Hand-over note after the visit to the police bomb squad

They need a wheeled bomb disposal robot with an arm, a claw and cameras, so that nobody walks up to a suspect car or parcel. About 30 a year across this and similar customers.

**Getting there**
- Pass an 800 mm doorway. The wheels must stand on a van floor 1.65 m long. At most 350 kg, for the tail lift.
- 4 km/h on the flat, and 20 degree ramps.
- Clear a 90 mm sill. Follow ground where, at either end, one side stands 120 mm above the other.

**Working**
- Ahead: lift 30 kg at 1.9 m from the arm's turning axis, and 75 kg at 1 m. To the side: 15 kg at 1 m.
- The claw opens to 250 mm.
- Carry the squad's two water-jet disruptors (26 mm barrels, 545 and 625 mm long). Both must aim at one marked spot, 0.3 to 1 m from the muzzles, and fire separately. Firing lines stay dead until the operator deliberately consents.
- Views ahead, behind, of the claw, and from above.

**Keeping safe**
- If power or any supply line to the arm fails, arm and wheels stay where they are. The stop button kills all motion, but the pictures stay on.
- IP55. Four hours of mixed work from a 24 V on-board supply, which their chargers fit.

**Money and shop**
- Works cost below 60,000 euro each. They'll compare us on spares prices too, so few different expensive items.
- We are a small plate-working and machining shop. There is no budget for moulds or press dies, and two fitters build every robot.

## Design

## What the numbers ask for

**Ramp.** At the 350 kg limit, 20 degrees plus 5% rolling drag needs 350 × 9.81 × 0.392 = 1,346 N. On 410 mm tyres that is 276 N m in all.

**Reach.** I estimate 35 kg for forearm, mast and camera head, 33 kg for wrist and claw, and 22 kg for the upper arm with its cylinders. Stretched to 2.1 m with 30 kg, they load the shoulder with about 1.6 kN m and the elbow with 1.2 kN m.

**Tipping.** The front wheels touch 535 mm ahead of the turret axis. The side wheels touch only 285 mm out, because of the doorway. The side decides the load chart.

## Choices that shape the machine

| Question | Taken | Dropped | What settles it |
|---|---|---|---|
| Wheels | six, each driven | four | 276 / 6 = 46 N m suits a 60 N m gearmotor; 276 / 4 = 69 does not |
| Rough ground | both end axles roll 15 degrees | rigid axles | 570 mm track × sin 15° = 148 mm across an axle; rigid axles would lift wheels |
| Shoulder, elbow | hydraulic cylinders | the 178 N m joint gearmotor | 1.6 kN m would need a further 9:1 stage |
| Wrist pitch | gearmotor in the forearm, with chain | the same motor direct | 178 N m is below the 281 needed |
| Battery | lead-acid, 28.8 kg | lithium | cheaper, and the mass limit allows it |

## Standing still on rolling axles

An axle that rolls freely gives the arm no footing, so a spring-applied 800 N m tooth brake surrounds each pivot. At the point of tipping sideways with 75 kg, the three axles share (275 + 75) × 9.81 × 0.285 = 979 N m. With the arm over a front corner one lock may bear nearly all of that, more than its 800, so the load chart must be cut there or a stronger lock fitted. Both locks are shut while the arm works. On the move only one opens at a time, so the hull always stands on two axles.

## One cylinder, three times

All three cylinders stand on one line of the turret, 167 mm ahead of the shoulder and 27 mm above it. The outer two push the upper arm and the middle one the forearm. From 62 degrees back to 37 forward, the outer pair needs 481 to 738 mm between pins. A 50 mm cylinder of 260 mm stroke gives 479 to 739, and serves the elbow too. That helps the cost aim and the spares list.

At 60 bar each pushes 1,963 mm² × 6 MPa = 11.8 kN.

| Joint | Needed, N m | Available, N m |
|---|---|---|
| Shoulder, full forward | 1,600 | 2 × 11.8 kN × 121 mm = 2,850 |
| Elbow, at full stretch | 1,200 | 11.8 kN × 137 mm = 1,600 |
| Elbow, 75 kg at 1 m, forearm level | about 1,500 | 11.8 kN × 250 mm = 2,950 |
| Turret, on a 10 degree cross slope | 1,600 × sin 10° = 280 | 178 × 50/17, less about 6% in the gears = 490 |
| Wrist pitch, 30 kg at the tips | 197 + 84 = 281 | 178 × 18/11, less 3% in the chain = 282 |
| Wheel, 20 degree ramp | 46 | 60 |

Turret and wrist share one gearmotor type. A crossed roller bearing, 160 × 295 × 35 mm, carries the turret. A duplex 10B chain turns the wrist; the motor slides in slots to tension it.

Each upper arm beam is a 19 mm core between two 6 mm skins, held by M5 bolts. The core is faced to size, so the beam's 35 mm over its bush flanges always enters the 37 mm fork.

## Claw and disruptors

A lead screw moves a ram that carries both fingers, and four links spread them to about 300 mm at the tips. A 3 mm lead on a 14 mm screw is self-locking. The claw rolls endlessly on a second crossed roller bearing, with a slip ring for the grip motor.

The disruptors sit on the wrist's left, outside the open claw's sweep. A laser swings into the barrels' plane, and each barrel swings 24 degrees in or 5 out to meet the dot.

## Made without moulds or dies

| Pieces | Material | Process and what it asks |
|---|---|---|
| Hull sides and floor, axle boxes, tank walls, covers | aluminium 5052-H32 | laser and brake; inside bends of 3 to 8 mm |
| Deck, walls, forearm sides, ribs | aluminium 6061-T6 | laser; bearing seats bored after welding |
| Turret plate, cheeks, lugs, skirt | titanium grade 2 | laser, welded; the cheeks' pin holes finished after welding |
| Beam skins; cores | aluminium 7075-T6; 6061-T6 | laser, then bolted, as 7075 welds badly |
| Rim halves | aluminium 5052-H32 | spun over a mandrel, welded in pairs |
| Hubs | aluminium 7075-T6 | turned, broached |
| Stub axles, spigots, gears, cylinder pins | steel 42CrMo4 | turned, milled or hobbed |
| Pivot bushes | phosphor bronze | turned |
| Wrist cheeks, mast, claw barrel | aluminium 6061-T6 | milled from block |
| Fingers, links | stainless 304 | laser, drilled in a jig |

Titanium is dear. It is kept to the turret, where the cylinder feet load plates beside their welds: grade 2 keeps its strength there, while 6061-T6 softens.

Bought in are motors, bearings, cylinders, pump, valves, roll locks, tyres, camera modules, radio and electronic units. The two circuit boards are our own.

## Power, hoses and firing lines

Four 12 V, 25 Ah blocks sit behind a sealed bulkhead, with vents in the rear wall. Cables to the end axles pass through the hollow pivots. Those to the turret hang in a loop that takes 220 degrees of twist each way. The arm's own cables then run inside the upper arm beams, with plugs on the tank's hood so that the arm comes off.

Six hoses feed the cylinders. A load-holding valve on each cylinder's foot locks it if a hose bursts.

The stop button drops the contactor, so motors and valves go dead and the spring brakes close; the camera supply bypasses it. Each pair of firing posts is to be shorted until its own relay pulls; the firing board's circuit isn't in the model yet. Those relays need an arming key and the operator's consent over a separate radio channel.

## Build and service

Weld and coat the frames, then fit pivots, axles, tray, batteries and lids. Build the six wheel drives on the bench and bolt them in. The slewing unit is lowered on to the deck as one unit, with its motor through the opening. Turret, power pack, beams, forearm, mast and wrist follow, then oil and test. Batteries lift out under the latched rear lid.

## Check against the brief

| Target | Verdict |
|---|---|
| 800 mm door; 1.65 m van floor | met: 726 mm wide, 1,480 mm over tyres |
| 350 kg | met on an estimate of 275 kg |
| 4 km/h; 20 degree ramp | met: 64 rpm gives 4.9 km/h; 46 of 60 N m on the slope. The ramp's foot and crest, where some wheels lift, are to be tested |
| 90 mm sill | 101 mm under the end axles' flanges, less what the tyres squash; climbing it is to be tested |
| 120 mm across either end | met: 148 mm, at one end at a time |
| 30 kg at 1.9 m, 75 kg at 1 m ahead | shoulder and elbow have the torque, but stresses in plates, pins and welds are to be worked out; the wrist has no margin with 30 kg held level, so if wrist and claw weigh over 33 kg the chain must be geared lower; at 840 N of grip 75 kg needs a friction of 736 / (2 × 840) = 0.44, so it must hang by a handle or strap; wrist, tipping and the claw's hold to be tested |
| 15 kg at 1 m to the side | tipping to be worked out from weighed parts, then tested |
| Claw 250 mm | met: about 300 mm |
| Disruptors on one spot, 0.3 to 1 m | met: from about 0.25 m outward |
| Separate firing, with consent | posts, arming key and consent channel provided; the firing board's circuit is to be designed, then tested |
| Four views | met, with five cameras |
| Hold on failure; stop with pictures on | provided; to be tested |
| IP55 | to be tested |
| Four hours at 24 V | emptied in four hours, lead-acid gives about 85% of its rating: 1,200 × 0.85 = 1,020 Wh against 240 W × 4 h = 960; to be tested. Worn to 80%, it gives 816 and falls short, so larger blocks or a lower draw must be found. Whether the squad's chargers suit lead-acid and our socket must be asked |
| 60,000 euro | not costed; repeated cylinders and gearmotors, lead-acid and die-free parts serve it. Works cost, spares prices and two fitters' hours for 30 a year must be reckoned before release |

These weak spots remain:
- Stretched fully to the side, the robot tips even with an empty claw. The controller must limit reach and slewing, using the cylinder and tilt sensors.
- 75 kg may only be carried with the claw hanging. Held level at the tips, it would ask 493 + 84 = 577 N m of the wrist, whose peak is 410, and could drop. So the controller must work out the load from the cylinders' pressure and stroke, and the claw's lean from the strokes, the encoders of wrist and turret, and the tilt sensor. Above 30 kg it must stop any lift with the claw more than 20 degrees from plumb, and any move of turret, arm, wrist or wheels that would take it there. At 20 degrees the wrist needs 577 × sin 20° = 197 N m, and 15 more because the claw's axis lies 21 mm ahead: 212 of its 282. This limit has yet to be programmed, and must be proven on test with 75 kg before release.
- The mast limits how far the elbow folds, and must be unbolted for the tightest stowage.
- The forearm is open below, so each electrical unit and bearing in it is sealed by itself.

design.py (build123d, millimetres) builds the pieces and their assembly, and ends with product, the parts list, where each made piece names the folder of its shop programs. Its other words: bodies: what moves as one, the first standing still; joins: how the copies of a body hold; joints: a tree, each at 0 in the pose drawn; stops: copies that meet at the end of a range; loops: pins that close a linkage; couples: gears, screws, belts and cables; rolls: how it runs on the floor; cables: drawn only; order: each copy with the way it comes from, and how far; show: about six seconds of the product at work; along: threaded on before the wire is fixed; yearly: how many are made in a year; spec: the ratings, loads, sizes and flows of such a product; drives: what moves each axis; tools: tool points with their payload; unit: two parts of one bought reducer or screw. Part 1 of 7:

FILE: design.py
"""Six-wheeled bomb disposal robot with a hydraulic arm. x is forward, y to its left, z up."""
import math
from contextlib import contextmanager

from build123d import *


WHEELBASE, AXLE_Z = 535, 205
PIVOT_Z, AXLE_ROLL = 230, 15  # the end axles roll about a lengthwise axis
SHOULDER = (0, 508)
UPPER_ARM = 650
WRIST = (1200, 20)  # from the elbow, along and above the forearm
UPPER_LEAN, FOREARM_DIP = 3, 17.5
CYLINDER_FOOT = (167, 535)  # all three cylinders stand on this line
BEAM_EYE, FOREARM_EYE = (103, 603), (255, 0)  # where their rods are pinned
CLAW = (21, 0)  # the roll axis, ahead of the pitch axis
FINGER_OPEN, FINGER_MOST = 11, 38
PAN, TILT = 30, 22

# ---- Standard threads, keys and circlips
PITCH = {3: 0.5, 4: 0.7, 5: 0.8, 6: 1, 8: 1.25, 10: 1.5, 12: 1.75}
GLAND_D, PLUG_D, FINE = 12, 20, 1.5  # threads of glands, antennas and plugs, and their pitch
BACK_NUT_T, PANEL_PLAY = 3, 0.5
LARGE_GLAND, TWIN_LEAD = 16, 3  # a twin gland's insert has two holes, each so wide and so far off its middle
GLANDS = {GLAND_D: (6.5, 15, 16.8, 22), LARGE_GLAND: (9, 19, 21.2, 25)}  # bore, flats, dome, height
SHIM_T = 1  # a shim is drawn as thick as it is between plates of nominal size
CLEAR = {3: 3.4, 4: 4.5, 5: 5.5, 6: 6.6, 8: 9, 10: 11, 12: 13.5}  # ISO 273
CAP_HEAD = {3: 5.5, 4: 7, 5: 8.5, 6: 10, 8: 13, 10: 16, 12: 18}
BUTTON_HEAD = {3: 5.7, 4: 7.6, 5: 9.5, 6: 10.5, 8: 14, 10: 17.5}
HEX_KEY = {3: 2, 4: 2.5, 5: 3, 6: 4, 8: 5, 10: 6, 12: 8}
SUNK_HEAD = 2.24  # ISO 10642, times the thread
KEY = {10: (3, 3, 1.8), 30: (8, 7, 4)}  # DIN 6885 keys by shaft: width, height, depth in the shaft
SPLINE = (6, 21, 25, 5)  # ISO 14: splines, root, outside, width
CIRCLIP = {8: (7.6, 0.8, 0.9), 16: (15.2, 1, 1.1)}  # DIN 471: groove, ring, groove width
CLIP_PLAY = 2  # under the circlip of a cylinder's pin, for plates that are rolled thick
RUN = 0.04  # comes off a shaft that runs or slides in its bore
SLIP = 0.02  # comes off a shaft that is keyed or piloted
PRESS, BUSH_PRESS = 0.025, 0.06  # go on a pin and on a bush that are pressed in
JOURNAL, SEAT = 0.01, 0.02  # interference of a ball bearing: k5 on its shaft, N7 in its housing
GROMMET, LEAD_GROMMET = (11, 14, 18, 1.5), (2.5, 6.5, 8, 1.5)  # bore, hole, lip, lip thickness
DOWEL = (3, 16)
BEND = {2: 3, 3: 4, 4: 6, 5: 8}  # inside radius by thickness
O = [(0, 0)]

# ---- Grease nipple, DIN 71412 A
GREASE_NIPPLE_D = 6  # thread, major diameter
GREASE_NIPPLE_DEEP = 5.5  # length of the thread
GREASE_NIPPLE_AF = 7  # hexagon, across flats
GREASE_NIPPLE_BODY = 3  # height of the hexagon
GREASE_NIPPLE_ANGLE = 0  # the head's lean from the thread's axis
GREASE_NIPPLE_Z = 3  # height at which the head's axis leaves the thread's
GREASE_NIPPLE_OUT = 0  # along the head's axis to its foot
GREASE_NIPPLE_HEAD = 6.5  # diameter of the head's bead, which the coupler grips

# ---- Hull
HULL_X, HULL_Y, HULL_T, WALL_T = 392, 177, 5, 12
INSIDE_X, INSIDE_Y = HULL_X - WALL_T, HULL_Y - HULL_T
BELLY = [(-INSIDE_X, 160), (-170, 160), (-90, 133), (90, 133), (INSIDE_X, 176)]
DECK_X, DECK_Z, DECK_T = 169, 398, 12
DECK_OPENING, DECK_BOLT = (159, 147), (155, 160)
HULL_DRAIN = (-65, 0)
REEL_SCREWS = [(248, 259), (214, 268), (180, 277), (174, 247), (174, 217), (174, 187), (192, 229), (192, 202)]
REAR_RIM_Z, FRONT_RIM_Z, LID_SLOPE = 350, 365, 12
NOSE_Z = FRONT_RIM_Z - (HULL_X - DECK_X) * math.tan(math.radians(LID_SLOPE))
STEP_Z = 335
BAR, BAR_TAP_Y = 12, 58  # square cross bars: lid sills, tray bearers and battery clamp
FENDER_X, FENDER_Y, FENDER_Z, FENDER_T = 143, 313, 453, 3
FENDER_ANGLE, FENDER_FLANK = 54, (196, 120)  # flank length at the hull and at the outer edge
FENDER_CLIP = (200, 30)  # the clip for a cable reel: from the middle plane, and down the flank
LID_L, LID_T, LID_RIM, LID_ROOF, GASKET_T = 227, 20, 14, 4, 2
LID_SPINE, LID_GLAND, LID_EDGE = 30, (38, 0), 4
FOAM_T = 3  # closed-cell EPDM, squeezed to GASKET_T
HANDLE_X, HANDLE_Y, HANDLE_SPAN, HANDLE_H = 88, 120, 110, 38
LATCH_X, LATCH_SCREWS, KEEPER_SCREWS = 152, (-45, -85), (-9, 9)
KEEPER_Z = GASKET_T + LID_T / 2

# ---- Supply and electronics
BATTERY, BATTERY_Y, BATTERY_ROOM = (181, 77, 170), (46.5, 128.5), 5  # an outer block lifts out past the tank, and the inner one slides to its place
BATTERY_X = BATTERY[0] / 2 + BATTERY_ROOM - INSIDE_X
BATTERY_Z = BELLY[0][1] + HULL_T
BATTERY_CLAMPS = [(BATTERY_X + x, BATTERY_Z + BATTERY[2] + GASKET_T + BAR / 2) for x in (-64, 24)]
BATTERY_STOP = (BATTERY_X + BATTERY[0] / 2 + GASKET_T + BAR / 2, 205)
BATTERY_DIVIDER, SIDE_PAD, END_PAD, END_PAD_Z = (150, 50), (140, 40), (20, 50, 7), 235
LINER, LINERS_Z, SPACER_T = (150, 25), (195, 320), BATTERY_Y[1] - BATTERY_Y[0] - BATTERY[1]
BAY_X = BATTERY_STOP[0] + BAR / 2  # the gas-tight bulkhead between the batteries and all that sparks
BAY_STUDS, BAY_STUD = {"plus": (98, 292), "minus": (72, 258)}, (24, 12)  # insulator: across, and high on each side
BAY_GLANDS_Z = {"right": 228, "left": 256, "lock": 284, "camera": 312}
AIR_VENT, AIR_VENT_Y, AIR_VENTS_Z = (32, 26, 38, 18), 150, (189, 326)  # thread, bore, hood, height; 8 cm2 in and 8 out, for the 6.7 of IEC 62485-2
VENT_AT, CHARGE_AT = (72, 298), (-72, 298)  # in the front wall
TERMINAL, TERMINAL_H, SEALING_WASHER = (76, 26), 5, (5.3, 11, 1)
TERMINAL_Z, LUG_PALM, BATTERY_FUSE = BATTERY_Z + BATTERY[2] + TERMINAL_H, 1, (22, 56, 17)
TRAY_X, TRAY_Y, TRAY_Z, TRAY_T = (186, 378), 168, 252, 5
BEARERS_X = (193, 324)
CONTROLLER = (70, 80, 32)
CONTROLLERS_AT = [(224, -116), (224, 116), (334, -116), (334, 116)]
CONTACTOR, CONTACTOR_AT = (58, 110, 72), (229, 0)
FUSE, FUSE_AT, FUSE_STUD = (36, 90, 36), (279, -8), 25.4  # for a MEGA fuse, on M8 studs
CONVERTER, CONVERTER_AT = (36, 90, 25), (279, 111)
CAMERA_HUB, CAMERA_HUB_AT = (36, 80, 24), (279, -116)
TILT_SENSOR, TILT_SENSOR_AT = (30, 30, 18), (350, -27)  # under the tray
TILT_GROMMET = (360, -58)
EAR_T = 4
BOARD, BOARD_HOLE, BOARD_LIFT = (70, 100, 1.6), (30, 45), 8
BOARD_SOCKETS = {"supply": (-28, 29), "bus in": (-28, 9), "bus out": (-28, -9), "stop": (-28, -29), "outputs": (28, 16), "sensors": (28, -22)}
HULL_BOARD_AT = (336, 0)

# ---- End axles
BOX_X, BOX_Z, BOX_Y, BOX_T = (470, 589), (150, 296), 135, 5
FRAME_T, COVER_T, FLANGE_T, FLANGE_D = 8, 3, 8, 208
COVER_SCREWS = [(y, PIVOT_Z + z) for y in (-60, 0, 60) for z in (-39, 39)] + [(-100, PIVOT_Z), (100, PIVOT_Z)]
SPIGOT_D, SPIGOT_BORE, SPIGOT_PILOT = 60, 35, 50
SPIGOT_FLANGE, SPIGOT_BOLTS, RETAINER_BOLTS = (104, 10), (6, 88), (4, 47.5, 45)
PIVOT_X, PIVOT_D, PIVOT_PILOT, PIVOT_L = 423, 90, 84, 52
PIVOT_SEAL, PIVOT_MOUTH, PIVOT_PLATE_T = (70, 85, 8), 12, 10  # a DIN 3760 seal in the housing's mouth
GREASE_WAY, GREASE_AT = 3, (-RETAINER_BOLTS[1] / 2, 0)  # from the nipple behind the axle's cover to the room between the bushes
BUSH_D, BUSH_L, BUSH_FLANGE = 68, 22, (76, 3)
END_FLOAT, RETAINER_T, AXLE_GROMMET, AXLE_CABLE_Y = 0.1, 6, (9, 28, 32, 1.5), 6
AXLE_DRAIN = (BOX_X[0] + 30, 0)
SPIGOT_L = PIVOT_X + PIVOT_L + BUSH_FLANGE[1] + END_FLOAT - HULL_X
ROLL_LOCK_D, ROLL_LOCK_L, ROLL_LOCK_BOLTS = 150, 52, (10, 128, 18)  # a tooth brake round each pivot
LOCK_GAP, LOCK_SEAT = 0.5, 8  # the open teeth's gap, set by the shim; the pivot plate is faced to this thickness under it
ROLL_LOCK_END, LOCK_LEAD = BOX_X[0] - LOCK_SEAT - SHIM_T - HULL_X, (0, PIVOT_Z + ROLL_LOCK_BOLTS[1] / 2)
STOP_R, STOP_PILOT, STOP_FOOT, STOP_BUFFER, BUFFER_GRIP = 122, (16, 5.5), (44, 4), (30, 46, 24), 0.4
STOP_LUG_T, STOP_LUG_Y, STOP_LUG_DROP = 20, 119, 10  # its top lies so far under the pivot
STOP_ANGLE = AXLE_ROLL + math.degrees(math.asin((STOP_BUFFER[1] / 2 - STOP_LUG_DROP) / STOP_R))

# ---- Wheel drives; heights run outward from the robot's middle plane
NECK_BORE, NECK_D, NECK_L, NECK_BOLTS = 100, 130, 34, (6, 116)
MOTOR_D, MOTOR_ENDS, MOTOR_FLANGE, MOTOR_BOLTS = 80, (12, 205), (145, 151), (4, 90, 45)
WHEEL_BEARING, WHEEL_BEARINGS_AT = (25, 33.6, 52, 15), (214, 233)  # 7205, back to back
BEARING_NUT = (38, 7)  # size KM5; it preloads the pair
SEAL, SEAL_AT, HOUSING_END = (32, 52, 7), 249, 257
HOUSING_FLANGE_T = 10
AXLE_START, INPUT_HEX, HUB_HEX = 174, (19, 21.5), (27, 31)  # flats, and over the turned corners; they bear 80 and 45 MPa at 130 N m
HUB_START, HUB_END, HUB_D, HUB_PILOT = 258, 286, 130, 96
WHEEL_BOLTS, CAP_SCREWS, CAP_D, CAP_T = (3, 112, 90), (5, 40, 18), 52, 8
RIM_WEB, RIM_T, RIM_SEAT, RIM_LIP, RIM_WELL = 274, 3, 203, 232, 160  # 8 inch bead seat
RIM_DEPTH, RIM_BEND = {"outer": 78, "inner": 56}, 6
TYRE_D, TYRE_W, TYRE_Y, LUG_H, LUG_ROWS = 410, 156, 285, 10, 24
BEAD_GRIP = 2.2  # the beads are stretched on to their seats

# ---- Cameras; x runs along the view, from the front of the case
CASE_W, CASE_H, CASE_T, CASE_R = 100, 50, 3, 6
CASE_L = {"drive": 175, "wrist": 112, "mast": 90}
BEZEL_L, BEZEL_PLUG, BACK_PLUG, BACK_T, CAMERA_VENT = 22, 12, 26, 4, (23, -8)
BEZEL = [(-30, 29), (-52, 22), (-52, -14), (-30, -26), (-20, -33), (20, -33), (30, -26), (52, -14), (52, 22), (30, 29)]
LENS_D, WINDOW, LAMP_D, LAMPS = 30, (36, 3), 20, [(-34, 4), (34, 4)]
BEZEL_SCREWS, EAR_PITCH = [(-6, -33), (-6, 33)], 13
BROW_SCREWS, CHIN_SCREWS = [(-21, 20), (21, 20)], [(-15, -26), (15, -26)]
VISOR_W, VISOR_L, VISOR_T, VISOR_Z = 60, 22, 2, (15.5, 31)
BRACKET_T, BRACKET_X, BRACKET_SCREWS = 3, (55, 115), [(85, -20), (85, 20)]
DRIVE_EAR = {"rear": (71, 64), "front": (97, 41)}  # along and above the lid
DRIVE_TILT = {"rear": 5, "front": -10}
SWITCH_X, SWITCH_HOLE = -138, 16
SWITCHES = {"front": "Stop button", "rear": "Key switch"}  # in the drive cameras' cases

# ---- Slewing unit
BASE_Z, BASE_T, BASE_BORE, RECESS = DECK_Z + DECK_T, 15, 244, 2  # ring and motor posts stand in recesses, which fix the gears' centres
BASE_TOP = BASE_Z + BASE_T
SLEW_Z = BASE_TOP - RECESS
SLEW_RING = dict(bore=160, outside=295, width=35, roller=14, count=12, inner=184, outer=270, thread=10, sink=10.8)
SLEW_MODULE, SLEW_TEETH, PINION_TEETH, BACKLASH = 3, 50, 17, 0.05  # backlash in modules
SLEW_PINION = (SLEW_MODULE * (SLEW_TEETH + PINION_TEETH) / 2, 0)
GEAR_FLANGE, GEAR_BORE, SPACER_D = (210, 12), 110, 225
POST_D, POST_L, POSTS, MOTOR_PLATE_T, SLEW_MOTOR_TURN = 36, 56, [(72, 124), (124, 72)], 12, 125
SLEW_MOTOR_Z = BASE_Z - POST_L - MOTOR_PLATE_T
GEARMOTOR, GEARMOTOR_LUG = (112, 72, 144), (78, -10)  # of turret and wrist: across, deep, to the brake's end; the draw lug's end and height
OUTPUT_BOLT, OUTPUT_THREAD, OUTPUT_PILOT, OUTPUT_SEAT = (22, 38), 18, 50, (13, 52)  # the seat is splined, and bears 65 MPa at the peak
WASHER = (8.4, 32, 3)
SLEW_FACE = [SLEW_MOTOR_Z + OUTPUT_SEAT[0] + z - SLEW_Z for z in (1, 28)]

# ---- Turret and power pack
TURRET_D, TURRET_Z, TURRET_T, TURRET_BORE = 366, 464, 15, 140
TURRET_TOP = TURRET_Z + TURRET_T
SKIRT_T, SKIRT_H = 3, 36
BEAM_Y, CLEVIS_GAP, CHEEK_T, FORK_PLAY = 172, 37, 12, 0.5  # the play on each side of an eye in a welded fork
CLEVIS_GRIP = CLEVIS_GAP + 2 * CHEEK_T
HORN, HORN_ROOT = [(150, 551, 15), (183, 551, 15), (183, 500, 15)], 136
TURRET_CHEEK = [(-66, TURRET_TOP), (-56, 538, 50), (5, 560, 60), (45, 552, 8), (58, 520, 30), (95, 505, 40), (134, 513, 10), (150, 535), *HORN, (HORN_ROOT, TURRET_TOP)]
ARM_PIN, ARM_BUSH = 30, (34, 16, 42, 2)  # bush: outside, length, flange, flange thickness
SHOULDER_CAP, SHOULDER_SCREWS = (58, 6), (3, 46, 90)
TANK_PLAN = [(100, 140), (-163, 140), (-208, 70)]
TANK_T, TANK_FLOOR_T, TANK_RIM_Z, TANK_RIM_T, TANK_LID_T = 3, 6, 577, 8, 4
TANK_GASKET_T, TANK_SQUEEZE, PORT_SEAL = 2, 0.5, (18, 2)  # the O-rings are squeezed as much as the gasket
TANK_Z, TANK_LID_Z = TURRET_TOP + TANK_FLOOR_T, TANK_RIM_Z + TANK_RIM_T + TANK_GASKET_T - TANK_SQUEEZE
TANK_FRONT, TANK_Y = TANK_PLAN[0]
DIVIDER_X, DIVIDER_T, BULKHEAD_T = -56, 20, 6  # oil behind the divider, pump and valves before it
HOOD_X, HOOD_ANGLE = -42, 24
HOOD_END_Z = TANK_LID_Z - (TANK_FRONT - HOOD_X) * math.tan(math.radians(HOOD_ANGLE))
TANK_MOUTH = [(-72, 124, 6), (-154, 124, 6), (-192, 65, 6)]
TANK_SCREWS = [(-64, 44), (-64, 132), (-96, 132), (-127, 132), (-158, 132), (-179, 100), (-200, 67), (-200, 22)]
PACK_SCREWS, PACK_CABLE_HOLE, CABLE_COLLAR = [(32, 130), (62, 130)], (42, 0), (39, 45, 8)  # the cables are potted in the collar
FILLER_AT, TANK_DRAIN = (-155, 0), (-190, 58)
HOOD_PLUGS, HOOD_BAR, HOOD_SCREW_Y, PLUG_H = (88, 96), 138, (-118, -62, 62, 118), 30  # down the slope, and across
PUMP_Y, VALVE_Y, BLOCK_L, BLOCK_SCREW_Z, OIL_PORT_Z = (-20, 25), (34, 133), 73, 542, 503
OIL_PORT, OIL_FILTER = 16, (28, 70)
VALVE_PORTS, GAUGE_PORT, FITTING = [(44, 499), (64, 499), (44, 519), (64, 519), (104, 508), (124, 508)], (84, 503), (14, 10)  # G1/8; fitting: flats, length
HOSE_Z, HOSE_Y, GAUGE_AT, LEVEL_Z = 508, (-124, -104, -64, -44, 104, 124), (72, 503), (502, 562)
UNION_L, UNION_ELBOW, SENSOR_HOLES = 14, (9, 12), [(-84, 512), (-84, 497)]  # elbow: out from the bulkhead, and up

# ---- Cylinders
CYLINDER_BORE, CYLINDER_ROD, CYLINDER_SQUARE, CYLINDER_TIES = 50, 20, 65, 46.5
CYLINDER_SHUT, STROKE = 479, 260
CYLINDER_CAPS, CYLINDER_NOSE = ((22, 52), (337, 367)), 401
EYE_PIN, EYE_R, PIN_HEAD = 16, 16, (28, 5)
PIPE_Y, GUARD_SCREWS, GUARD_T = 42, [(-12, 352), (12, 352)], 2
HOLDING_VALVE, HOSE_PORT_X = ((-16, 16), (32, 52), (24, 74)), 11  # flanged to the foot cap; both hoses end on it

# ---- Upper arm; x is forward and z up the beam, from the shoulder
SKIN_T, CORE_T, CORE_PLATE_T = 6, 19, 20  # the core is faced to size, so that the beam enters its fork however thick the plates are rolled
BEAM_W = CORE_T + 2 * SKIN_T
BEAM = [(-28, -27, 26), (20, -27, 26), (61, 70, 60), (66, 170, 400), (52, 350, 300), (64, 440, 300), (67, 540, 20), (108, 543, 10), (123, 567, 20), (125, 620, 18),
        (18, 688, 30), (-32, 670, 26), (-32, 628, 20), (0, 612, 12), (-5, 577, 40), (-20, 545, 8), (-15, 522), (-17, 508, 3), (-26, 508, 3), (-31, 528, 3), (-45, 528, 4),
        (-44, 452, 100), (-35, 381), (-23, 287, 400), (-18, 200), (-20, 60, 100)]
BEAM_BOLTS = [(-10, 75), (-7, 115), (-7, 155), (-7, 196), (-9, 236), (-11, 276), (-15, 316), (-16, 356), (-13, 390), (-14, 494), (-5, 537), (6, 575), (14, 604),
              (43, 653), (68, 638), (65, 605), (62, 574), (56, 533), (53, 495), (53, 459), (51, 424), (46, 393), (40, 354), (43, 317), (47, 277), (50, 237),
              (52, 196), (54, 156), (52, 116), (49, 73)]
CABLE_WAY, CABLE_WINDOWS = (8, 32, 170, 505), [(170, 230), (445, 505)]  # a slot in the core, with a window in the inner skin at each end
TIE_Z, TIE_X, TIE_T, TIE_BOLTS = 345, (-26, 52), 3, [BEAM_BOLTS[k] for k in (5, 6, 23)]
STUD_AT, STUD_SCREWS, STUD_PLATE_T = (-26, 446), [(-18, 423), (-18, 469)], 4
ELBOW_CAP = (60, 14)

# ---- Forearm; x runs from the elbow to the wrist
FOREARM_Y, FOREARM_T, FOREARM_TOP, FOREARM_BOTTOM = 78, 6, 76, -35
BETWEEN_Y = FOREARM_Y - FOREARM_T
ROOT_Y, ROOT_T, ROOT_TOP, ROOT_BACK = 145, 4, 111, -66
ROOT_CREASE, ROOT_TAPER, ROOT_END, SLOPE_END = 250, 19, 385, 520
ROOT_SEAM = ((ROOT_BACK, 22), (51, ROOT_TOP))
TAPER_END = ROOT_CREASE + (ROOT_Y - FOREARM_Y) / math.tan(math.radians(ROOT_TAPER))
FOREARM = [(-60, FOREARM_BOTTOM, 25), (SLOPE_END, FOREARM_BOTTOM), (619, -74, 200), (701, -86, 150), (764, -88, 20), (769, -58, 8), (856, -40, 200), (922, -42, 150),
           (979, -60, 6), (981, -87, 18), (1019, -87, 18), (1021, -60, 6), (1153, -38), (1256, -36, 55), (1256, FOREARM_TOP, 55), (SLOPE_END, FOREARM_TOP),
           (ROOT_END, ROOT_TOP), (-60, ROOT_TOP, 6)]
LIFTING_EYES, SPARE_SCREWS, ROOT_SCREWS, TAPER_SCREWS = [(746, -67), (1000, -67)], [(555, -26), (682, -26)], [(214, -24), (-50, -10)], [(32, 28), (32, 77)]
ACCESS_AT = (820, 0)
FOLD_SWITCH_AT, FOLD_BUSH_L, FOLD_SWING = (476, -61), 20, 26
FOLD_LEVER, FOLD_LEVER_Y, FOLD_ROLLER = [(0, -8), (-28, -27), (-71, -42)], (19, 23), (14, 16)  # hub, knee and roller
SIDE_CABLE_HOLES = [(-28, 86), (362, 56)]  # for the antennas and the mast
FLOOR_T, FLOOR_X, ROD_WINDOW = 5, (60, 745), (168, 372)
LUG_X, LUG_GAP, LUG_T = (190, 320), 20, 10
LUG_GRIP = LUG_GAP + 2 * LUG_T
KEPT_HEAD, PIN_FLAT, PIN_KEEPER = 3.5, 11, (30, 12, 6)  # the forearm pin slides in by hand, and a flat on its head lies on the keeper
WEB_CABLE_HOLES = [(-47, 14), (47, 14), (47, 40), (-47, 40)]
RIB_T, RIB_Z, RIB_SCREW_Z, RIB_TOP_Y = 15, -86, (-28, -68), 67  # down from the rib's top
SCREWED_RIBS, COVER_RIB, ROOT_RIBS = (755, 1116), 545, (-48, 40)
CHAIN_WINDOW_Z, LEAD_WINDOW = (-36, -6), (13, 43, -60, -36)  # the screwed ribs carry the chain's pull, and are open only where chain and leads pass
ARM_COVER_T = 2
UNDERSIDE = FOREARM_BOTTOM - FLOOR_T
CHAIN_GUARD, CHAIN_GUARD_Y, CABLE_SLOT = [(1254, -3), (1220, UNDERSIDE), (FLOOR_X[1] - 20, UNDERSIDE)], 66, (1095, 1195, -4, 34)
GUARD_POST_L = FOREARM_TOP + RIB_Z - UNDERSIDE
HATCH_X, HATCH_Y, HATCH_T, HATCH_SCREWS = (20, 330), 95, 4, [(180, 87), (315, 87)]
DOME_AT, ANTENNAS, ANTENNA_L = (80, 0), [(-28, -90), (-28, 90)], 470
RADIO, RADIO_SCREWS = ((-39, 31), (-60, 60), 34), [(-24, 50), (8, 50)]
ELBOW_CAMERA_AT, TETHER_AT = (-50, 42), (-35, 78)
ARMING_KEY_AT = (35, 58)
ARM_BOARD_AT, ARM_CONTROLLERS_X, ARM_HUB_AT = (421, 0), (500, 590, 664), (721, 0)
FIRING_CASE, FIRING_WALL, FIRING_SCREWS = (86, 116, 38), 5, (28, 64)
FIRING_SOCKETS = {"key": (-27, 30), "bus in": (-27, 0), "bus out": (-27, -30), "right": (27, -33), "wrist": (27, 0), "left": (27, 33)}
RAIL_X, HATCH_RAIL_X, RAIL_SCREWS = 670, 272, (-30, 30)
TERMINAL_BOX_AT, TERMINAL_SCREWS, TERMINAL_POSTS = (482, 22), [(-22, -42), (-22, 42)], [(14, -13), (14, 13)]
TERMINAL_BOX = (37, 56, 30, 8)  # half length, half height, depth, depth of the posts' floor
BOSS_D, BOSS_SET_Y = 56, 110
SHROUD, SHROUD_T, SHROUD_R = [(-8, -58), (-60, -58), (-65, 9)], 2, 48

# ---- Wrist pitch drive
PITCH_MOTOR, PITCH_MOTOR_Y, PITCH_PLATE_T = (855.2, 18), -8, 15
LEDGE_T, LEDGE = 7, (-56, 44, 26.5)  # the motor's screws stand on ledges, under the chain and open to a spanner: ends, and inner edge
CHAIN_PITCH, CHAIN_ROLLER, CHAIN_LINKS, SPROCKET_TEETH, TOOTH_W = 15.875, 10.16, 58, (11, 18), 9  # 10B-2: it breaks at 44.5 kN, 7.2 times the rated pull
CHAIN_ROW, CHAIN_W = 16.59, 36.2
TOOTH_Z, WRIST_HUB = 34.5, (13, 58)  # two square-ended keys as long as the hub bear 93 MPa at the rated torque
CHAIN_Y = PITCH_MOTOR_Y - TOOTH_Z
TAKE_UP, MOTOR_WASHER = 12, (10.5, 20, 2)  # a draw screw in the rear rib pulls the motor back in its slots, for 2.5% of chain wear
CHAIN_SPAN = math.dist(PITCH_MOTOR, WRIST)
CHAIN_SLOPE = math.degrees(math.atan2(WRIST[1] - PITCH_MOTOR[1], WRIST[0] - PITCH_MOTOR[0]))
WRIST_BEARING, WRIST_BEARING_Y = (30, 38, 55, 13), 66  # 6006
SPROCKET_SPACER = WRIST_BEARING_Y - WRIST_HUB[1]
CARTRIDGE_D, CARTRIDGE_FLANGE, CARTRIDGE_SCREWS = 66, (90, 5), (4, 78, 45)
CARTRIDGE_SEAT = FOREARM_Y + SHIM_T
SQUARE, SQUARE_Y = 24, (89, 103)

# ---- Camera mast, on the forearm's right
MAST_X, MAST_Y, MAST_T, MAST_TOP = 397, -138, 32, 216
MAST = [(MAST_Y, -82), (MAST_Y, 88), (-158, 130, 60), (-158, MAST_TOP), (-234, MAST_TOP), (-198, 80, 300), (-183, -10, 300), (-183, -82)]
MAST_WINDOWS, MAST_GROOVE = [(-194, 176, 40), (-184, 124, 30), (-174, 84, 22)], (18, -173, -70, 192)  # groove: width, floor, ends
MAST_BOLTS, PAD_X, PAD_Z, PAD_T, GUSSETS_Z = [(MAST_X, -12), (MAST_X, 52)], (352, 418), (-35, 86), 10, (-33, 76)
GUSSET_T, PAD_SCREWS = 8, [(364, z) for z in (-14, 10, 40, 64)]
PAN_AT, PAN_PLAN, PAN_H, PAN_FOOT, PAN_LID_T = (395, -195), (64, 56, 18), 46, 14, 12
PAN_FOOT_PLAN, PAN_FOOT_SCREWS = (40, 44), [(-10, 4), (24, 4)]
PAN_FLOOR, PAN_BOLTS, PAN_SCREWS = 8, [(0, -26), (0, 26)], [(-54, -30), (-54, 30), (54, -30), (54, 30)]
PAN_MOTOR, PAN_MOTOR_SCREWS, SMALL_SHAFT, SMALL_FLAT = (40, 34), [(-15, 0), (15, 0)], 8, 3
PAN_SHAFT, PAN_BUSH = (12, 5), (14, 12, 20, 1)  # the bush carries the head
PAN_CABLE_HOLE, TILT_CABLE_HOLE, TILT_LEAD_HOLE = (27, 0), (20, 17), (-20, 0)  # the head's two leads are potted in their holes
HEAD_Z = MAST_TOP + PAN_H + PAN_LID_T + 1
YOKE, YOKE_SCREWS, YOKE_Y = [(-52, 0), (16, 0), (16, 30), (-4, 46), (-40, 34), (-52, 20)], [(-38, 12), (-22, 28), (2, 20)], CASE_W / 2 + 1
TILT_AT, TILT_BACK, TILT_MOTOR_D, HEAD_CHEEK_T = (62, 60), 69, 25, 5
TILT_HEX, HEAD_SCREWS = 6, [(22, 56), (58, 78), (86, 64), (58, 38), (84, 34)]  # the shaft's hexagon ends are pressed into the cheeks
HEAD_CHEEK = [(-52, 2, 4), (10, 2, 10), (44, 30, 20), (96, 16, 5), (116, 62, 5), (56, 92, 14), (-42, 40, 14), (-52, 22, 10)]

# ---- Wrist; from the pitch axis, z up and x forward while the claw hangs plumb
WRIST_Y, WRIST_SIDE_T, WRIST_CHEEK_T, WRIST_R, CHEEK_EDGE = 82, 10, 30, 67, 2
WRIST_OUTSIDE, CHEEK_MIDDLE = WRIST_Y + WRIST_CHEEK_T, WRIST_Y + WRIST_CHEEK_T / 2
NOSE_X, NOSE_SCREW_Z, CROWN_HOLE = 124, -38, (2, 38)
WRIST_CHEEK = [(-41, -246, 6), (71, -246, 6), (78, -181), (87, -64, 10), (116, -64, 8), *[(NOSE_X, z, 10) for z in (NOSE_SCREW_Z - 7, NOSE_SCREW_Z + 7)],
               (113, -8, 30), (25, WRIST_R, WRIST_R), (-WRIST_R - 1, WRIST_R, WRIST_R - 2), (-59, -145, 300)]
CHEEK_SCREWS, TOOL_SOCKET, THUMB_X = [(-40, -94), (58, -94), (62, -198), (-35, -198)], (4, -46), 106
CHEEK_POCKETS, TOOL_DOWEL = [(2, 46, -212, -66), (-48, -18, -180, -106), (56, 98, -44, -8)], (14, -224)
WRIST_X, WRIST_Z, ROOF_T, WRIST_FLOOR_T, PANEL_T = (-38, 80), (-305, -82), 8, 12, 5
CORNER_SCREWS = [(x, y) for x in (-28, 70) for y in (WRIST_SIDE_T / 2 - WRIST_Y, WRIST_Y - WRIST_SIDE_T / 2)]
PANEL_SCREW_Y, SIDE_POSTS, FRONT_POSTS = 58, [(6, -258), (28, -258)], [(-45, -232), (-20, -232), (45, -232), (20, -232)]
WRIST_GLANDS = {"firing": (-8, -125), "video": (14, -125), "roll": (36, -125), "grip": (58, -125)}
CAMERA_GLAND, LASER_SCREW, LASER_HOLE = (40, -204), (14, -285), (32, -262)
LASER_PIVOT, LASER_SWING = (27, -42), 25  # from its screw; it swings toward the barrels
WRIST_DRAINS = [(-40, -92), (40, -298)]  # in the rear panel, lowest with the claw raised and hanging
JUNCTION, JUNCTIONS_AT = (36, 30, 14), {"drive": (40, -200), "firing": (-40, -200)}  # inside the rear panel
WRIST_CAMERA, WRIST_BRACKET_Z, WRIST_BRACKET_SCREWS = (218, -216), (-184, -96), [(y, z) for y in (-30, 30) for z in (-172, -136)]

# ---- Claw roll and grip
ROLL_RING = dict(bore=55, outside=120, width=15, roller=6, count=8, inner=65, outer=105, thread=5, sink=5.4)
ROLL_Z = WRIST_Z[0] - WRIST_FLOOR_T
ROLL_MODULE, ROLL_TEETH, ROLL_GEAR_Z, ROLL_MOTOR_ANGLE = 1.5, 54, (-302, -288), -60
ROLL_CENTRES = ROLL_MODULE * (ROLL_TEETH + PINION_TEETH) / 2
ROLL_PLATE_Z, ROLL_FOOT_Y, PINION_HUB, PINION_KEY_TOOTH = (-278, -270), (-71.5, -61), (21, 9), 8
ROLL_FOOT_SCREWS, ROLL_FOOT_DOWELS, ROLL_RECESS = (42, 54), (31, 65), 3  # dowels and the ring's recess in the floor fix the gears' centres
SERVO_D, SERVO_L, SERVO_FLANGE, SERVO_BOLT, SERVO_PILOT, SERVO_SHAFT_L = 42, 125, (23, 4), 18.5, 25, 28
SLIP_RING_L, SLIP_RING_GAP, STAY_AT = 53, 2, (18, 0)  # it rides on the grip motor, clear of the roof; a pin in a slot only keeps its stator from turning
ROLL_SHAFT, ROLL_KEY = 10, (16, 18)
BARREL_D, BARREL_Z = 78, (-411, ROLL_Z - ROLL_RING["width"])
THRUST_BEARING, THRUST_Z = (12, 19, 32, 16), BARREL_Z[1] - 4  # 3201
THRUST_TOP, THRUST_NUT = THRUST_Z + THRUST_BEARING[3], (21, 7.6)  # the nut takes the pull of the grip
LEAD_D, LEAD, LEAD_Z, NUT = 14, 3, (-400, -300), (22, 24)
RAM_D, RAM_TOP, CROSSHEAD, RAM_FLATS = 28, 84, (54, 24), 14.5  # heights from the fingers' pivots
RAM_WIPER = (RAM_D, 38, 5)
FINGER_PIVOT, LINK_PIVOT, FINGER_KNUCKLE = (14, -426), (54, -382), (34, -55)  # with the claw shut
LUG_TOP = LINK_PIVOT[1] + 12
LINK_L = math.dist(LINK_PIVOT, (FINGER_PIVOT[0] + FINGER_KNUCKLE[0], FINGER_PIVOT[1] + FINGER_KNUCKLE[1]))
TIP_TEETH = [corner for z in range(-240, -219, 5) for corner in ((-14, z), (-12, z + 2), (-14, z + 4))]
JAW_TEETH = [(6, -164), (6, -160), (11, -159), (11, -155), (16, -153), (15, -149), (20, -146)]
FINGER = [(-13, 13, 12), (11, 13, 12), (22, -30, 20), (48, -44, 14), (63, -80, 60), (64, -120), (54, -127), (61, -138), (42, -182, 80), (2, -222, 15), (-3, -243, 2),
          (-14, -243), *TIP_TEETH, (-14, -212), (-7, -196, 8), (-13, -176), (-6, -167), (-3, -171), *JAW_TEETH, (30, -118, 50), (18, -80, 30), (-2, -68), (-7, -73), (-13, -70),
          (-13, -61), (-7, -54, 4), (-13, -46)]
FINGER_T, FINGER_GAP, FINGER_SPACERS, SPACER_PEG = 8, 24, [(44, -100), (37, -156), (10, -192)], 6
FINGER_W = FINGER_GAP + 2 * FINGER_T
LINK_T, LINK_W, CLAW_PIN, CLAW_PIN_HEAD, SIDE_PLAY = 6, 26, 8, (19, 4), 0.2
LINK_GRIP = FINGER_W + 2 * (LINK_T + SIDE_PLAY)
PIN_SHIM, FINGER_SHIMS, LINK_SHIMS, SHIM_PLAY = (8.1, 14, SHIM_T), 1, 2, 0.3  # DIN 988 rings under the circlips, chosen to suit plates 8% thick or thin
FINGER_PIN_GRIP, LINK_PIN_GRIP = FINGER_W + FINGER_SHIMS * SHIM_T + SHIM_PLAY, LINK_GRIP + LINK_SHIMS * SHIM_T + SHIM_PLAY

# ---- Disruptor mount, on the wrist's left; a station's sizes are from its barrel, x toward the claw
MOUNT_T, AIM_T, MOUNT_BAR, MOUNT_BARS_X, MOUNT_SCREW_Z = 10, 8, (20, 30), (-8, 56), (-135, -228)  # two bars hold it outside the open claw's sweep
MOUNT_SCREWS, MOUNT_Y = [(x, z) for x in MOUNT_BARS_X for z in MOUNT_SCREW_Z], WRIST_OUTSIDE + MOUNT_BAR[1]
MOUNT = [(-22, -118, 8), (80, -118, 8), (122, -140, 8), (122, -365, 8), (70, -365, 8), (40, -396, 8), (-60, -396, 8), (-60, -165, 8)]
STATIONS = {"Short": (-41, 0, 1, 545), "Long": (104, 28, -1, 625)}  # x, rise, which way the claw lies, barrel length
GUN_RAIL, GUN_RAIL_T, GUN_RAIL_BOLTS = [(-12, -110, 6), (12, -110, 6), (28, -340), (28, -523, 4), (-28, -523, 4), (-28, -340)], 12, [(0, -190), (0, -310)]
BARREL_Y, GUN_D, MUZZLE_D, MUZZLE_Z = 198, 26, 24, -601
CRADLE_T = 10  # it carries both clamps, and swings with the aiming plate; the lever squeezes the rail between them
CLAMP_Y = MOUNT_Y + MOUNT_T + GUN_RAIL_T + CRADLE_T - BARREL_Y
CLAMPS_Z, CLAMP_H, CLAMP_SCREW_X, CLAMP_EAR, CLAMP_SLIT, KNOB_Y = (-380, -500), 48, 18, 20, 6, 38
COLLAR, BARREL_COLLAR = (66, 20), (46, 20)  # the muzzle collar is a nut on the barrel, and bears on the lower clamp
COLLAR_Z = CLAMPS_Z[1] - CLAMP_H / 2 - COLLAR[1]
AIM_PLATE = [(-28, -410, 8), (30, -420, 14), (30, -462, 10), (54, -480, 6), (54, -496, 4), (30, -496, 4), (20, -523, 10), (-22, -523, 10)]
AIM_PIVOT, AIM_LOCK, LEVER_L, LEVER_ANGLE = (0, -500), (10, -440), 112, 35
AIM_SCREW, AIM_SCREW_HEAD, LEVER_STUD = (10, 16), (16, 4), AIM_T + GUN_RAIL_T + CRADLE_T  # shoulder and head: across, and long
AIM_R, AIM_SLOT = math.dist(AIM_PIVOT, AIM_LOCK), 14  # the rail's slot, in degrees to each side
AIM_REST, AIM_SWING = math.degrees(math.asin(AIM_LOCK[0] / AIM_R)), AIM_SLOT + math.degrees((CLEAR[8] - 8) / 2 / AIM_R)


# ---- Features. An axis is "X", "Y" or "Z"; a spot is given in the other two coordinates.
CUT, KEEP = Mode.SUBTRACT, Mode.INTERSECT
ALONG = {"X": Vector(1, 0, 0), "Y": Vector(0, 1, 0), "Z": Vector(0, 0, 1)}
ACROSS = {"X": Plane.YZ, "Y": Plane.XZ, "Z": Plane.XY}


def point(axis, spot, height):
    return ACROSS[axis].from_local_coords(tuple(spot)) + ALONG[axis] * height


def at(axis, spot, height, sign=1):
    """A place whose z points along the axis, or against it."""
    turn = {"X": (0, 90 * sign, 0), "Y": (-90 * sign, 0, 0), "Z": (90 - 90 * sign, 0, 0)}[axis]
    return Location(point(axis, spot, height), turn)


def polar(radius, angle, centre=(0, 0)):
    return centre[0] + radius * math.cos(math.radians(angle)), centre[1] + radius * math.sin(math.radians(angle))


def circle_of(count, diameter, start=0, centre=(0, 0)):
    return [polar(diameter / 2, start + 360 * k / count, centre) for k in range(count)]

def grid(us, vs):
    return [(u, v) for u in us for v in vs]


def both(size, centre=0):
    return centre - size, centre + size


def mirrored(half):
    """Corners of one side, and their mirror images about the first axis."""
    return [*half, *((c[0], -c[1], *c[2:]) for c in reversed(half))]


def outline(corners):
    """A sketch through corners (u, v) or (u, v, radius)."""
    spots, ends = [Vector(c[0], c[1]) for c in corners], []
    for k, corner in enumerate(corners):
        here = spots[k]
        if len(corner) < 3 or not corner[2]:
            ends.append((here, None, here))
            continue
        back, on = (spots[k - 1] - here).normalized(), (spots[(k + 1) % len(spots)] - here).normalized()
        half = math.acos(back.dot(on)) / 2
        reach, rise = corner[2] / math.tan(half), corner[2] / math.sin(half) - corner[2]
        ends.append((here + back * reach, here + (back + on).normalized() * rise, here + on * reach))
    with BuildSketch(mode=Mode.PRIVATE) as sketch:
        with BuildLine():
            for (start, middle, end), following in zip(ends, ends[1:] + ends[:1]):
                if middle is not None:
                    ThreePointArc(start, middle, end)
                if (following[0] - end).length > 1e-6:
                    Line(end, following[0])
        make_face()
    return sketch.sketch


def rect(u0, u1, v0, v1, radius=0):
    return outline([(u0, v0, radius), (u1, v0, radius), (u1, v1, radius), (u0, v1, radius)])


def octagon(u, v, corner):
    return outline(mirrored([(u, v - corner), (u - corner, v), (corner - u, v), (-u, v - corner)]))


def hexagon(flats):
    return outline(circle_of(6, flats / math.cos(math.pi / 6)))


def strip(path, thickness, radius=None):
    """The section of a bent sheet; its metal lies to the left of the path."""
    radius, spots = radius or BEND[thickness], [Vector(*p) for p in path]
    ways = [(b - a).normalized() for a, b in zip(spots, spots[1:])]
    right, left = [], []
    for here, a, b in zip(spots, ways[:1] + ways, ways + ways[-1:]):
        other = here + Vector(-a.Y - b.Y, a.X + b.X) * (thickness / (1 + a.dot(b)))
        radii = (0, 0) if a is b else (radius + thickness, radius)[::1 if a.cross(b).Z > 0 else -1]
        right.append((here.X, here.Y, radii[0]))
        left.append((other.X, other.Y, radii[1]))
    return outline(right + left[::-1])


def slab(sketch, axis, start, end, mode=Mode.ADD):
    """Extrudes a sketch along an axis."""
    placed = Pos(ALONG[axis] * min(start, end)) * (ACROSS[axis] * sketch)
    extrude(placed, amount=abs(end - start), dir=ALONG[axis], mode=mode)


def block(xs, ys, zs, mode=Mode.ADD):
    slab(rect(*xs, *ys), "Z", *zs, mode)


def boss(diameter, axis, spots, start, end, mode=Mode.ADD):
    with Locations(*[at(axis, spot, (start + end) / 2) for spot in spots]):
        Cylinder(diameter / 2, abs(end - start), mode=mode)


def holes(diameter, axis, spots, start, end):
    boss(diameter, axis, spots, start, end, CUT)


def tapped(thread, axis, spots, face, end):
    """Blind threads, drilled three pitches deeper."""
    holes(thread, axis, spots, face, end)
    holes(round(thread - PITCH[thread] + 0.01, 1), axis, spots, face, end + math.copysign(3 * PITCH[thread], end - face))


def countersunk(thread, axis, spots, face, end):
    holes(CLEAR[thread], axis, spots, face, end)
    head, shank = SUNK_HEAD * thread / 2, CLEAR[thread] / 2
    with Locations(*[at(axis, spot, face, 1 if end > face else -1) for spot in spots]):
        Cone(head, shank, head - shank, align=(Align.CENTER, Align.CENTER, Align.MIN), mode=CUT)


def turned(profile, mode=Mode.ADD):
    """Revolves corners (diameter, z) about z; a third number is the chamfer of that corner."""
    spots, corners = [Vector(c[0] / 2, c[1]) for c in profile], []
    for k, corner in enumerate(profile):
        neighbours = (spots[k - 1], spots[(k + 1) % len(spots)])
        corners += [spots[k] + (n - spots[k]).normalized() * corner[2] for n in neighbours] if len(corner) > 2 else [spots[k]]
    revolve(Plane.XZ * outline([(c.X, c.Y) for c in corners]), Axis.Z, mode=mode)


def ring(bore, outside, start, end, edge=0, mode=Mode.ADD):
    broken = (edge,) if edge else ()
    turned([(bore, start, *broken), (outside, start, *broken), (outside, end, *broken), (bore, end, *broken)], mode)


def flange(start, end, toward, thickness, angle, corners):
    """Bends a flange on to the edge from start to end of the face that looks toward the bend.
    Its corners are given along that edge, and outward from the end of the bend."""
    edge, radius = Vector(end) - Vector(start), BEND[thickness]
    frame = Plane(start, x_dir=edge, z_dir=toward).location
    root = frame * (Plane.XZ * rect(0, edge.length, -thickness, 0))
    revolve(root, Axis((frame * Pos(0, 0, radius)).position, edge), angle)
    leaf = frame * Pos(0, 0, radius) * Rot(angle, 0, 0) * Pos(0, 0, -radius - thickness)
    extrude(leaf * outline([(0, 0), (edge.length, 0), *corners]), amount=thickness, dir=Plane(leaf).z_dir)


def key_floor(shaft):
    return shaft / 2 - KEY[shaft][2]


def key_roof(shaft):
    return key_floor(shaft) + KEY[shaft][1] + 0.3


def key_seat(shaft, length, z, side=1):
    half = KEY[shaft][0] / 2
    slab(rect(-half, half, *both(length / 2, z), half), "X", side * key_floor(shaft), side * shaft, CUT)


def keyway(shaft, start, end):
    block((0, key_roof(shaft)), both(KEY[shaft][0] / 2), (start, end), CUT)


def spline(less=0):
    count, root, outside, wide = SPLINE
    with BuildSketch(mode=Mode.PRIVATE) as sketch:
        with PolarLocations(outside / 2, count):
            Rectangle(outside - root + 2, wide - less)
        Circle((root - less) / 2)
        Circle((outside - less) / 2, mode=KEEP)
    return sketch.sketch


def d_section(diameter, flat):
    with BuildSketch(mode=Mode.PRIVATE) as sketch:
        Circle(diameter / 2)
        with Locations((flat + diameter / 2, 0)):
            Rectangle(diameter, diameter, mode=CUT)
    return sketch.sketch


def spur(module, teeth):
    """A 20 degree involute gear with a tooth on +x."""
    pitch, angle = module * teeth / 2, math.radians(20)
    base, tip, root = pitch * math.cos(angle), pitch + module, pitch - 1.25 * module
    low = max(base, root)

    def half(radius):
        roll = math.acos(min(base / radius, 1))
        return math.degrees((math.pi / 2 - BACKLASH) / teeth + math.tan(angle) - angle - math.tan(roll) + roll)

    with BuildSketch(mode=Mode.PRIVATE) as sketch:
        with BuildLine():
            for k in range(teeth):
                middle, step = 360 * k / teeth, 360 / teeth
                for side in (-1, 1):
                    ThreePointArc(*[polar(r, middle + side * half(r)) for r in (low, 0.55 * low + 0.45 * tip, tip)])
                    if low > root:
                        Line(polar(root, middle + side * half(low)), polar(low, middle + side * half(low)))
                ThreePointArc(*[polar(tip, middle + side * half(tip)) for side in (-1, 0, 1)])
                ThreePointArc(*[polar(root, middle + a) for a in (half(low), step / 2, step - half(low))])
        make_face()
    return sketch.sketch


# ---- Standard parts
def shank(thread, length):
    return [(0, -length), (thread, -length, 0.1 * thread)]


def make_cap_screw(thread, length):
    with BuildPart() as screw:
        turned([*shank(thread, length), (thread, 0), (CAP_HEAD[thread], 0), (CAP_HEAD[thread], thread, 0.1 * thread), (0, thread)])
        slab(hexagon(round(0.8 * thread) if thread > 3 else 2.5), "Z", 0.45 * thread, thread, CUT)
    return screw.part


def make_button_screw(thread, length):
    head, high = BUTTON_HEAD[thread], 0.55 * thread
    with BuildPart() as screw:
        turned([*shank(thread, length), (thread, 0), (head, 0), (head, 0.2 * high), (0.8 * head, 0.65 * high), (0.5 * head, high), (0, high)])
        slab(hexagon(HEX_KEY[thread]), "Z", 0.4 * high, high, CUT)
    return screw.part


def make_sunk_screw(thread, length):
    with BuildPart() as screw:
        turned([*shank(thread, length), (thread, (1 - SUNK_HEAD) * thread / 2), (SUNK_HEAD * thread, 0), (0, 0)])
        slab(hexagon(HEX_KEY[thread]), "Z", -0.44 * thread, 0, CUT)
    return screw.part


def make_set_screw(thread, length):
    with BuildPart() as screw:
        turned([*shank(thread, length), (thread, 0), (0, 0)])
        slab(hexagon(thread / 2), "Z", -thread / 2, 0, CUT)
    return screw.part


def make_hex_screw(thread, length):
    with BuildPart() as screw:
        turned([*shank(thread, length), (thread, 0), (0, 0)])
        slab(hexagon(1.6 * thread), "Z", 0, 0.64 * thread)
    return screw.part


def make_dowel():
    with BuildPart() as dowel:
        turned([(0, 0), (DOWEL[0], 0, 0.4), (*DOWEL, 0.4), (0, DOWEL[1])])
    return dowel.part


def make_ring_nut(thread, outside, high):
    with BuildPart() as nut:
        turned([(thread, 0), (outside, 0, 0.08 * outside), (outside, high, 1), (thread, high)])
        with PolarLocations(outside / 2, 4):
            Box(3, 3, 2 * high, mode=CUT)
    return nut.part


def make_lock_nut():
    with BuildPart() as nut:
        slab(hexagon(8), "Z", 0, 4.7)
        turned([(0, 4.7), (7.5, 4.7), (6.4, 6.2), (0, 6.2)])
        holes(5, "Z", O, 0, 6.2)
    return nut.part


def make_back_nut(thread):
    with BuildPart() as nut:
        slab(hexagon(thread + 4), "Z", 0, BACK_NUT_T)
        holes(thread, "Z", O, 0, BACK_NUT_T)
    return nut.part


def make_standoff(thread, flats, length, stud):
    with BuildPart() as standoff:
        slab(hexagon(flats), "Z", 0, length)
        boss(thread, "Z", O, -stud, 0)
        holes(thread, "Z", O, length - 2 * thread, length)
    return standoff.part


def make_ring(bore, outside, width):
    """A bearing ring, a shaft seal or a washer."""
    with BuildPart() as part:
        ring(bore, outside, 0, width, 0.3)
    return part.part


def make_key(shaft, length, square=False):
    width, height, _ = KEY[shaft]
    with BuildPart() as key:
        slab(rect(*both(width / 2), *both(length / 2), 0 if square else width / 2), "X", 0, height)
    return key.part


def make_circlip(shaft):
    groove, thick, _ = CIRCLIP[shaft]
    lugs = grid([groove / 2 + 1], both(2.6))
    with BuildPart() as clip:
        boss(1.15 * shaft + 1.5, "Z", O, 0, thick)
        boss(3.6, "Z", lugs, 0, thick)
        holes(groove, "Z", O, 0, thick)
        holes(1.2, "Z", lugs, 0, thick)
        block((0, shaft), both(1), (0, thick), CUT)
    return clip.part


def make_gland(thread, twin=False):
    bore, flats, dome, high = GLANDS[thread]
    with BuildPart() as gland:
        turned([(0, -8), (thread, -8), (thread, 5.5), (dome, 5.5), (dome, high - 6), (thread, high), (0, high)])
        slab(hexagon(flats), "Z", 0, 3.5)
        holes(TWIN_LEAD if twin else bore, "Z", grid([0], both(TWIN_LEAD)) if twin else O, -8, high)
    return gland.part


def make_grease_nipple():
    lean = math.radians(GREASE_NIPPLE_ANGLE)
    along = (math.sin(lean), 0, math.cos(lean))
    with BuildPart() as nipple:
        Cylinder(GREASE_NIPPLE_D / 2, GREASE_NIPPLE_DEEP, align=(Align.CENTER, Align.CENTER, Align.MAX))
        chamfer(nipple.edges().group_by(Axis.Z)[0], 0.6)
        with BuildSketch():
            RegularPolygon(GREASE_NIPPLE_AF / 2, 6, major_radius=False, rotation=30)  # a flat faces +x
        extrude(amount=GREASE_NIPPLE_BODY)
        with BuildSketch(Plane(origin=(0, 0, GREASE_NIPPLE_Z), x_dir=(along[2], 0, -along[0]), z_dir=(0, -1, 0))):  # half the head
            f = GREASE_NIPPLE_OUT
            Polygon((0, 0), (3, 0), (3, f), (2.45, f + 1.4), (2.45, f + 2.8), (GREASE_NIPPLE_HEAD / 2, f + 3.8), (GREASE_NIPPLE_HEAD / 2, f + 4.9), (1.6, f + 7.5), (0, f + 7.5), align=None)
        revolve(axis=Axis((0, 0, GREASE_NIPPLE_Z), along))
        with Locations(Plane(origin=(0, 0, GREASE_NIPPLE_Z), x_dir=(along[2], 0, -along[0]), z_dir=along).offset(GREASE_NIPPLE_OUT + 7.5)):
            Cylinder(1, 1, mode=Mode.SUBTRACT)
            with Locations((0, 0, -0.9)):
                Sphere(0.9)  # the ball that closes it
        with Locations((0, 0, -GREASE_NIPPLE_DEEP)):
            Cylinder(1.25, GREASE_NIPPLE_DEEP + GREASE_NIPPLE_Z, align=(Align.CENTER, Align.CENTER, Align.MIN), mode=Mode.SUBTRACT)
    return nipple.part


def make_grommet(wall, size, leads=O):
    bore, hole, lip, thick = size
    with BuildPart() as grommet:
        turned([(0, -wall - thick), (lip, -wall - thick, 0.5), (lip, -wall), (hole, -wall), (hole, 0), (lip, 0), (lip, thick, 0.5), (0, thick)])
        holes(bore, "Z", leads, -wall - thick, thick)
    return grommet.part


def make_connector(thread, bush):
    with BuildPart() as connector:  # panel socket and keyed plug are one solid, mated
        turned([*shank(thread, bush), (thread, 0), (thread + 4, 0), (thread + 4, 3), (thread, 3), (thread, 6), (thread + 4, 6), (thread + 4, 18, 1), (thread, 18),
                (thread - 2, PLUG_H), (0, PLUG_H)])
    return connector.part


def make_pin(diameter, grip, head, high, pressed=0, play=RUN):
    """A headed pivot pin with a circlip groove just past its grip; a length under the head may be a press fit."""
    groove, _, wide = CIRCLIP[diameter]
    d, end = diameter - play, -grip - 3.5
    neck = [(d, -pressed), (diameter + PRESS, 0.5 - pressed), (diameter + PRESS, 0)] if pressed else [(d, 0)]
    with BuildPart() as pin:
        turned([(0, end), (d, end, 0.8), (d, -grip - wide), (groove, -grip - wide), (groove, -grip), (d, -grip), *neck, (head, 0), (head, high, high / 2 if pressed else 0.5), (0, high)])
        if pressed:
            holes(diameter / 2, "Z", O, high - 2, high)
    return pin.part


# ---- Hull
def lid_frame(end):
    """On the hull's rim at the deck; x runs outward along the lid."""
    return Pos(DECK_X, 0, FRONT_RIM_Z) * Rot(0, LID_SLOPE, 0) if end == "front" else Pos(-DECK_X, 0, REAR_RIM_Z) * Rot(0, 0, 180)


def roll_stops():
    return [polar(STOP_R, angle, (0, PIVOT_Z)) for angle in (180 - STOP_ANGLE, STOP_ANGLE)]


def lock_bolts(centre=(0, PIVOT_Z)):
    return [circle_of(*ROLL_LOCK_BOLTS, centre)[k] for k in (0, 4, 5, 9)]


def fender_clip():
    """On a fender's flank; y points out of it, and z up the slope."""
    y, down = FENDER_CLIP
    radius = BEND[FENDER_T] + FENDER_T
    return Pos(FENDER_X, y, FENDER_Z - radius) * Rot(0, FENDER_ANGLE, 0) * Pos(down, 0, radius) * Rot(0, -90, -90)


def make_hull_side():
    latches = [(lid_frame(end) * Pos(LATCH_X, 0, z)).position for end in ("front", "rear") for z in LATCH_SCREWS]
    with BuildPart() as side:
        slab(outline([(-HULL_X, BELLY[0][1]), *BELLY[1:], (HULL_X, BELLY[-1][1]), (HULL_X, NOSE_Z), (DECK_X, FRONT_RIM_Z), (DECK_X, DECK_Z),
                      (-DECK_X, DECK_Z), (-DECK_X, REAR_RIM_Z), (-HULL_X, REAR_RIM_Z)]), "Y", *both(HULL_T / 2))
        holes(NECK_BORE + 1, "Y", [(0, AXLE_Z)], *both(HULL_T))
        holes(CLEAR[6], "Y", circle_of(*NECK_BOLTS, centre=(0, AXLE_Z)), *both(HULL_T))
        holes(CLEAR[5], "Y", BATTERY_CLAMPS, *both(HULL_T))
        holes(5, "Y", [(p.X, p.Z) for p in latches], *both(HULL_T))
    return side.part


def make_left_hull_side():
    with BuildPart() as side:
        add(make_hull_side())
        holes(4, "Y", REEL_SCREWS, *both(HULL_T))
    return side.part


def make_hull_floor():
    with BuildPart() as floor:
        slab(strip(BELLY, HULL_T), "Y", *both(INSIDE_Y))
        holes(PLUG_D, "Z", [HULL_DRAIN], 0, AXLE_Z)
    return floor.part


def make_end_wall(bottom, top, thread, ports):
    with BuildPart() as wall:
        slab(rect(*both(INSIDE_Y), bottom, top), "X", 0, WALL_T)
        holes(SPIGOT_PILOT + 0.3, "X", [(0, PIVOT_Z)], 0, WALL_T)
        holes(8, "X", circle_of(*SPIGOT_BOLTS, 90, (0, PIVOT_Z)), 0, WALL_T)
        countersunk(10, "X", roll_stops() + lock_bolts(), 0, WALL_T)
        holes(STOP_PILOT[0], "X", roll_stops(), 0, WALL_T)
        holes(CLEAR[4], "X", [LOCK_LEAD], 0, WALL_T)
        holes(thread, "X", ports, 0, WALL_T)
    return wall.part


def make_front_wall():
    top = NOSE_Z + WALL_T * math.tan(math.radians(LID_SLOPE))
    with BuildPart() as wall:  # its top edge follows the lid's slope
        add(make_end_wall(BELLY[-1][1], top, GLAND_D, [CHARGE_AT, VENT_AT]))
        slab(outline([(0, top), (WALL_T, NOSE_Z), (WALL_T, top)]), "Y", *both(INSIDE_Y), CUT)
    return wall.part


def air_vents():
    return grid(both(AIR_VENT_Y), AIR_VENTS_Z)


def make_rear_wall():
    return make_end_wall(BELLY[0][1], REAR_RIM_Z, AIR_VENT[0], air_vents())


def bay_studs():
    return [(side * y, z) for y, z in BAY_STUDS.values() for side in (-1, 1)]


def bay_glands(*names):
    return [(0, BAY_GLANDS_Z[name]) for name in names]


def make_battery_bulkhead():
    with BuildPart() as bulkhead:
        slab(rect(*both(INSIDE_Y), BATTERY_Z, REAR_RIM_Z - BAR), "X", 0, HULL_T)
        holes(LARGE_GLAND, "X", bay_glands("right", "left", "camera") + bay_studs(), 0, HULL_T)
        holes(GLAND_D, "X", bay_glands("lock"), 0, HULL_T)
    return bulkhead.part


def deck_bolts():
    return grid(both(DECK_BOLT[0]), both(DECK_BOLT[1]))


def make_deck():
    with BuildPart() as deck:
        slab(rect(*both(DECK_X), *both(HULL_Y)), "Z", 0, DECK_T)
        slab(rect(*both(DECK_OPENING[0]), *both(DECK_OPENING[1]), 30), "Z", 0, DECK_T, CUT)
        holes(12, "Z", deck_bolts(), 0, DECK_T)
    return deck.part


def make_deck_step():
    with BuildPart() as riser:
        slab(rect(*both(INSIDE_Y), STEP_Z, DECK_Z), "X", -HULL_T, 0)
    return riser.part


def make_cross_bar():
    with BuildPart() as bar:
        slab(rect(*both(BAR / 2), *both(BAR / 2)), "Y", *both(INSIDE_Y))
    return bar.part


def make_tray_bearer():
    with BuildPart() as bar:
        add(make_cross_bar())
        holes(5, "Z", grid([0], both(BAR_TAP_Y)), *both(BAR))
    return bar.part


def make_battery_bar():
    half = INSIDE_Y - SEALING_WASHER[2]
    with BuildPart() as bar:
        slab(rect(*both(BAR / 2), *both(BAR / 2)), "Y", *both(half))
        for side in (-1, 1):
            tapped(5, "Y", O, side * half, side * (half - 12))
            holes(4, "Z", ears(BATTERY_FUSE, (0, side * sum(BATTERY_Y) / 2)), *both(BAR))
    return bar.part


def make_battery_pad():
    with BuildPart() as pad:
        block(both(BAR / 2), both(INSIDE_Y - 8), (-FOAM_T, 0))
    return pad.part


def make_battery_end_pad():
    wide, high, thick = END_PAD
    with BuildPart() as pad:
        block((0, thick), both(wide / 2), both(high / 2))
    return pad.part


def make_battery_side_pad():
    with BuildPart() as pad:
        block(both(SIDE_PAD[0] / 2), both(SIDE_PAD[1] / 2), (0, FOAM_T))
    return pad.part


def make_battery_liner():
    with BuildPart() as liner:
        block(both(LINER[0] / 2), both(LINER[1] / 2), (0, SPACER_T))
    return liner.part
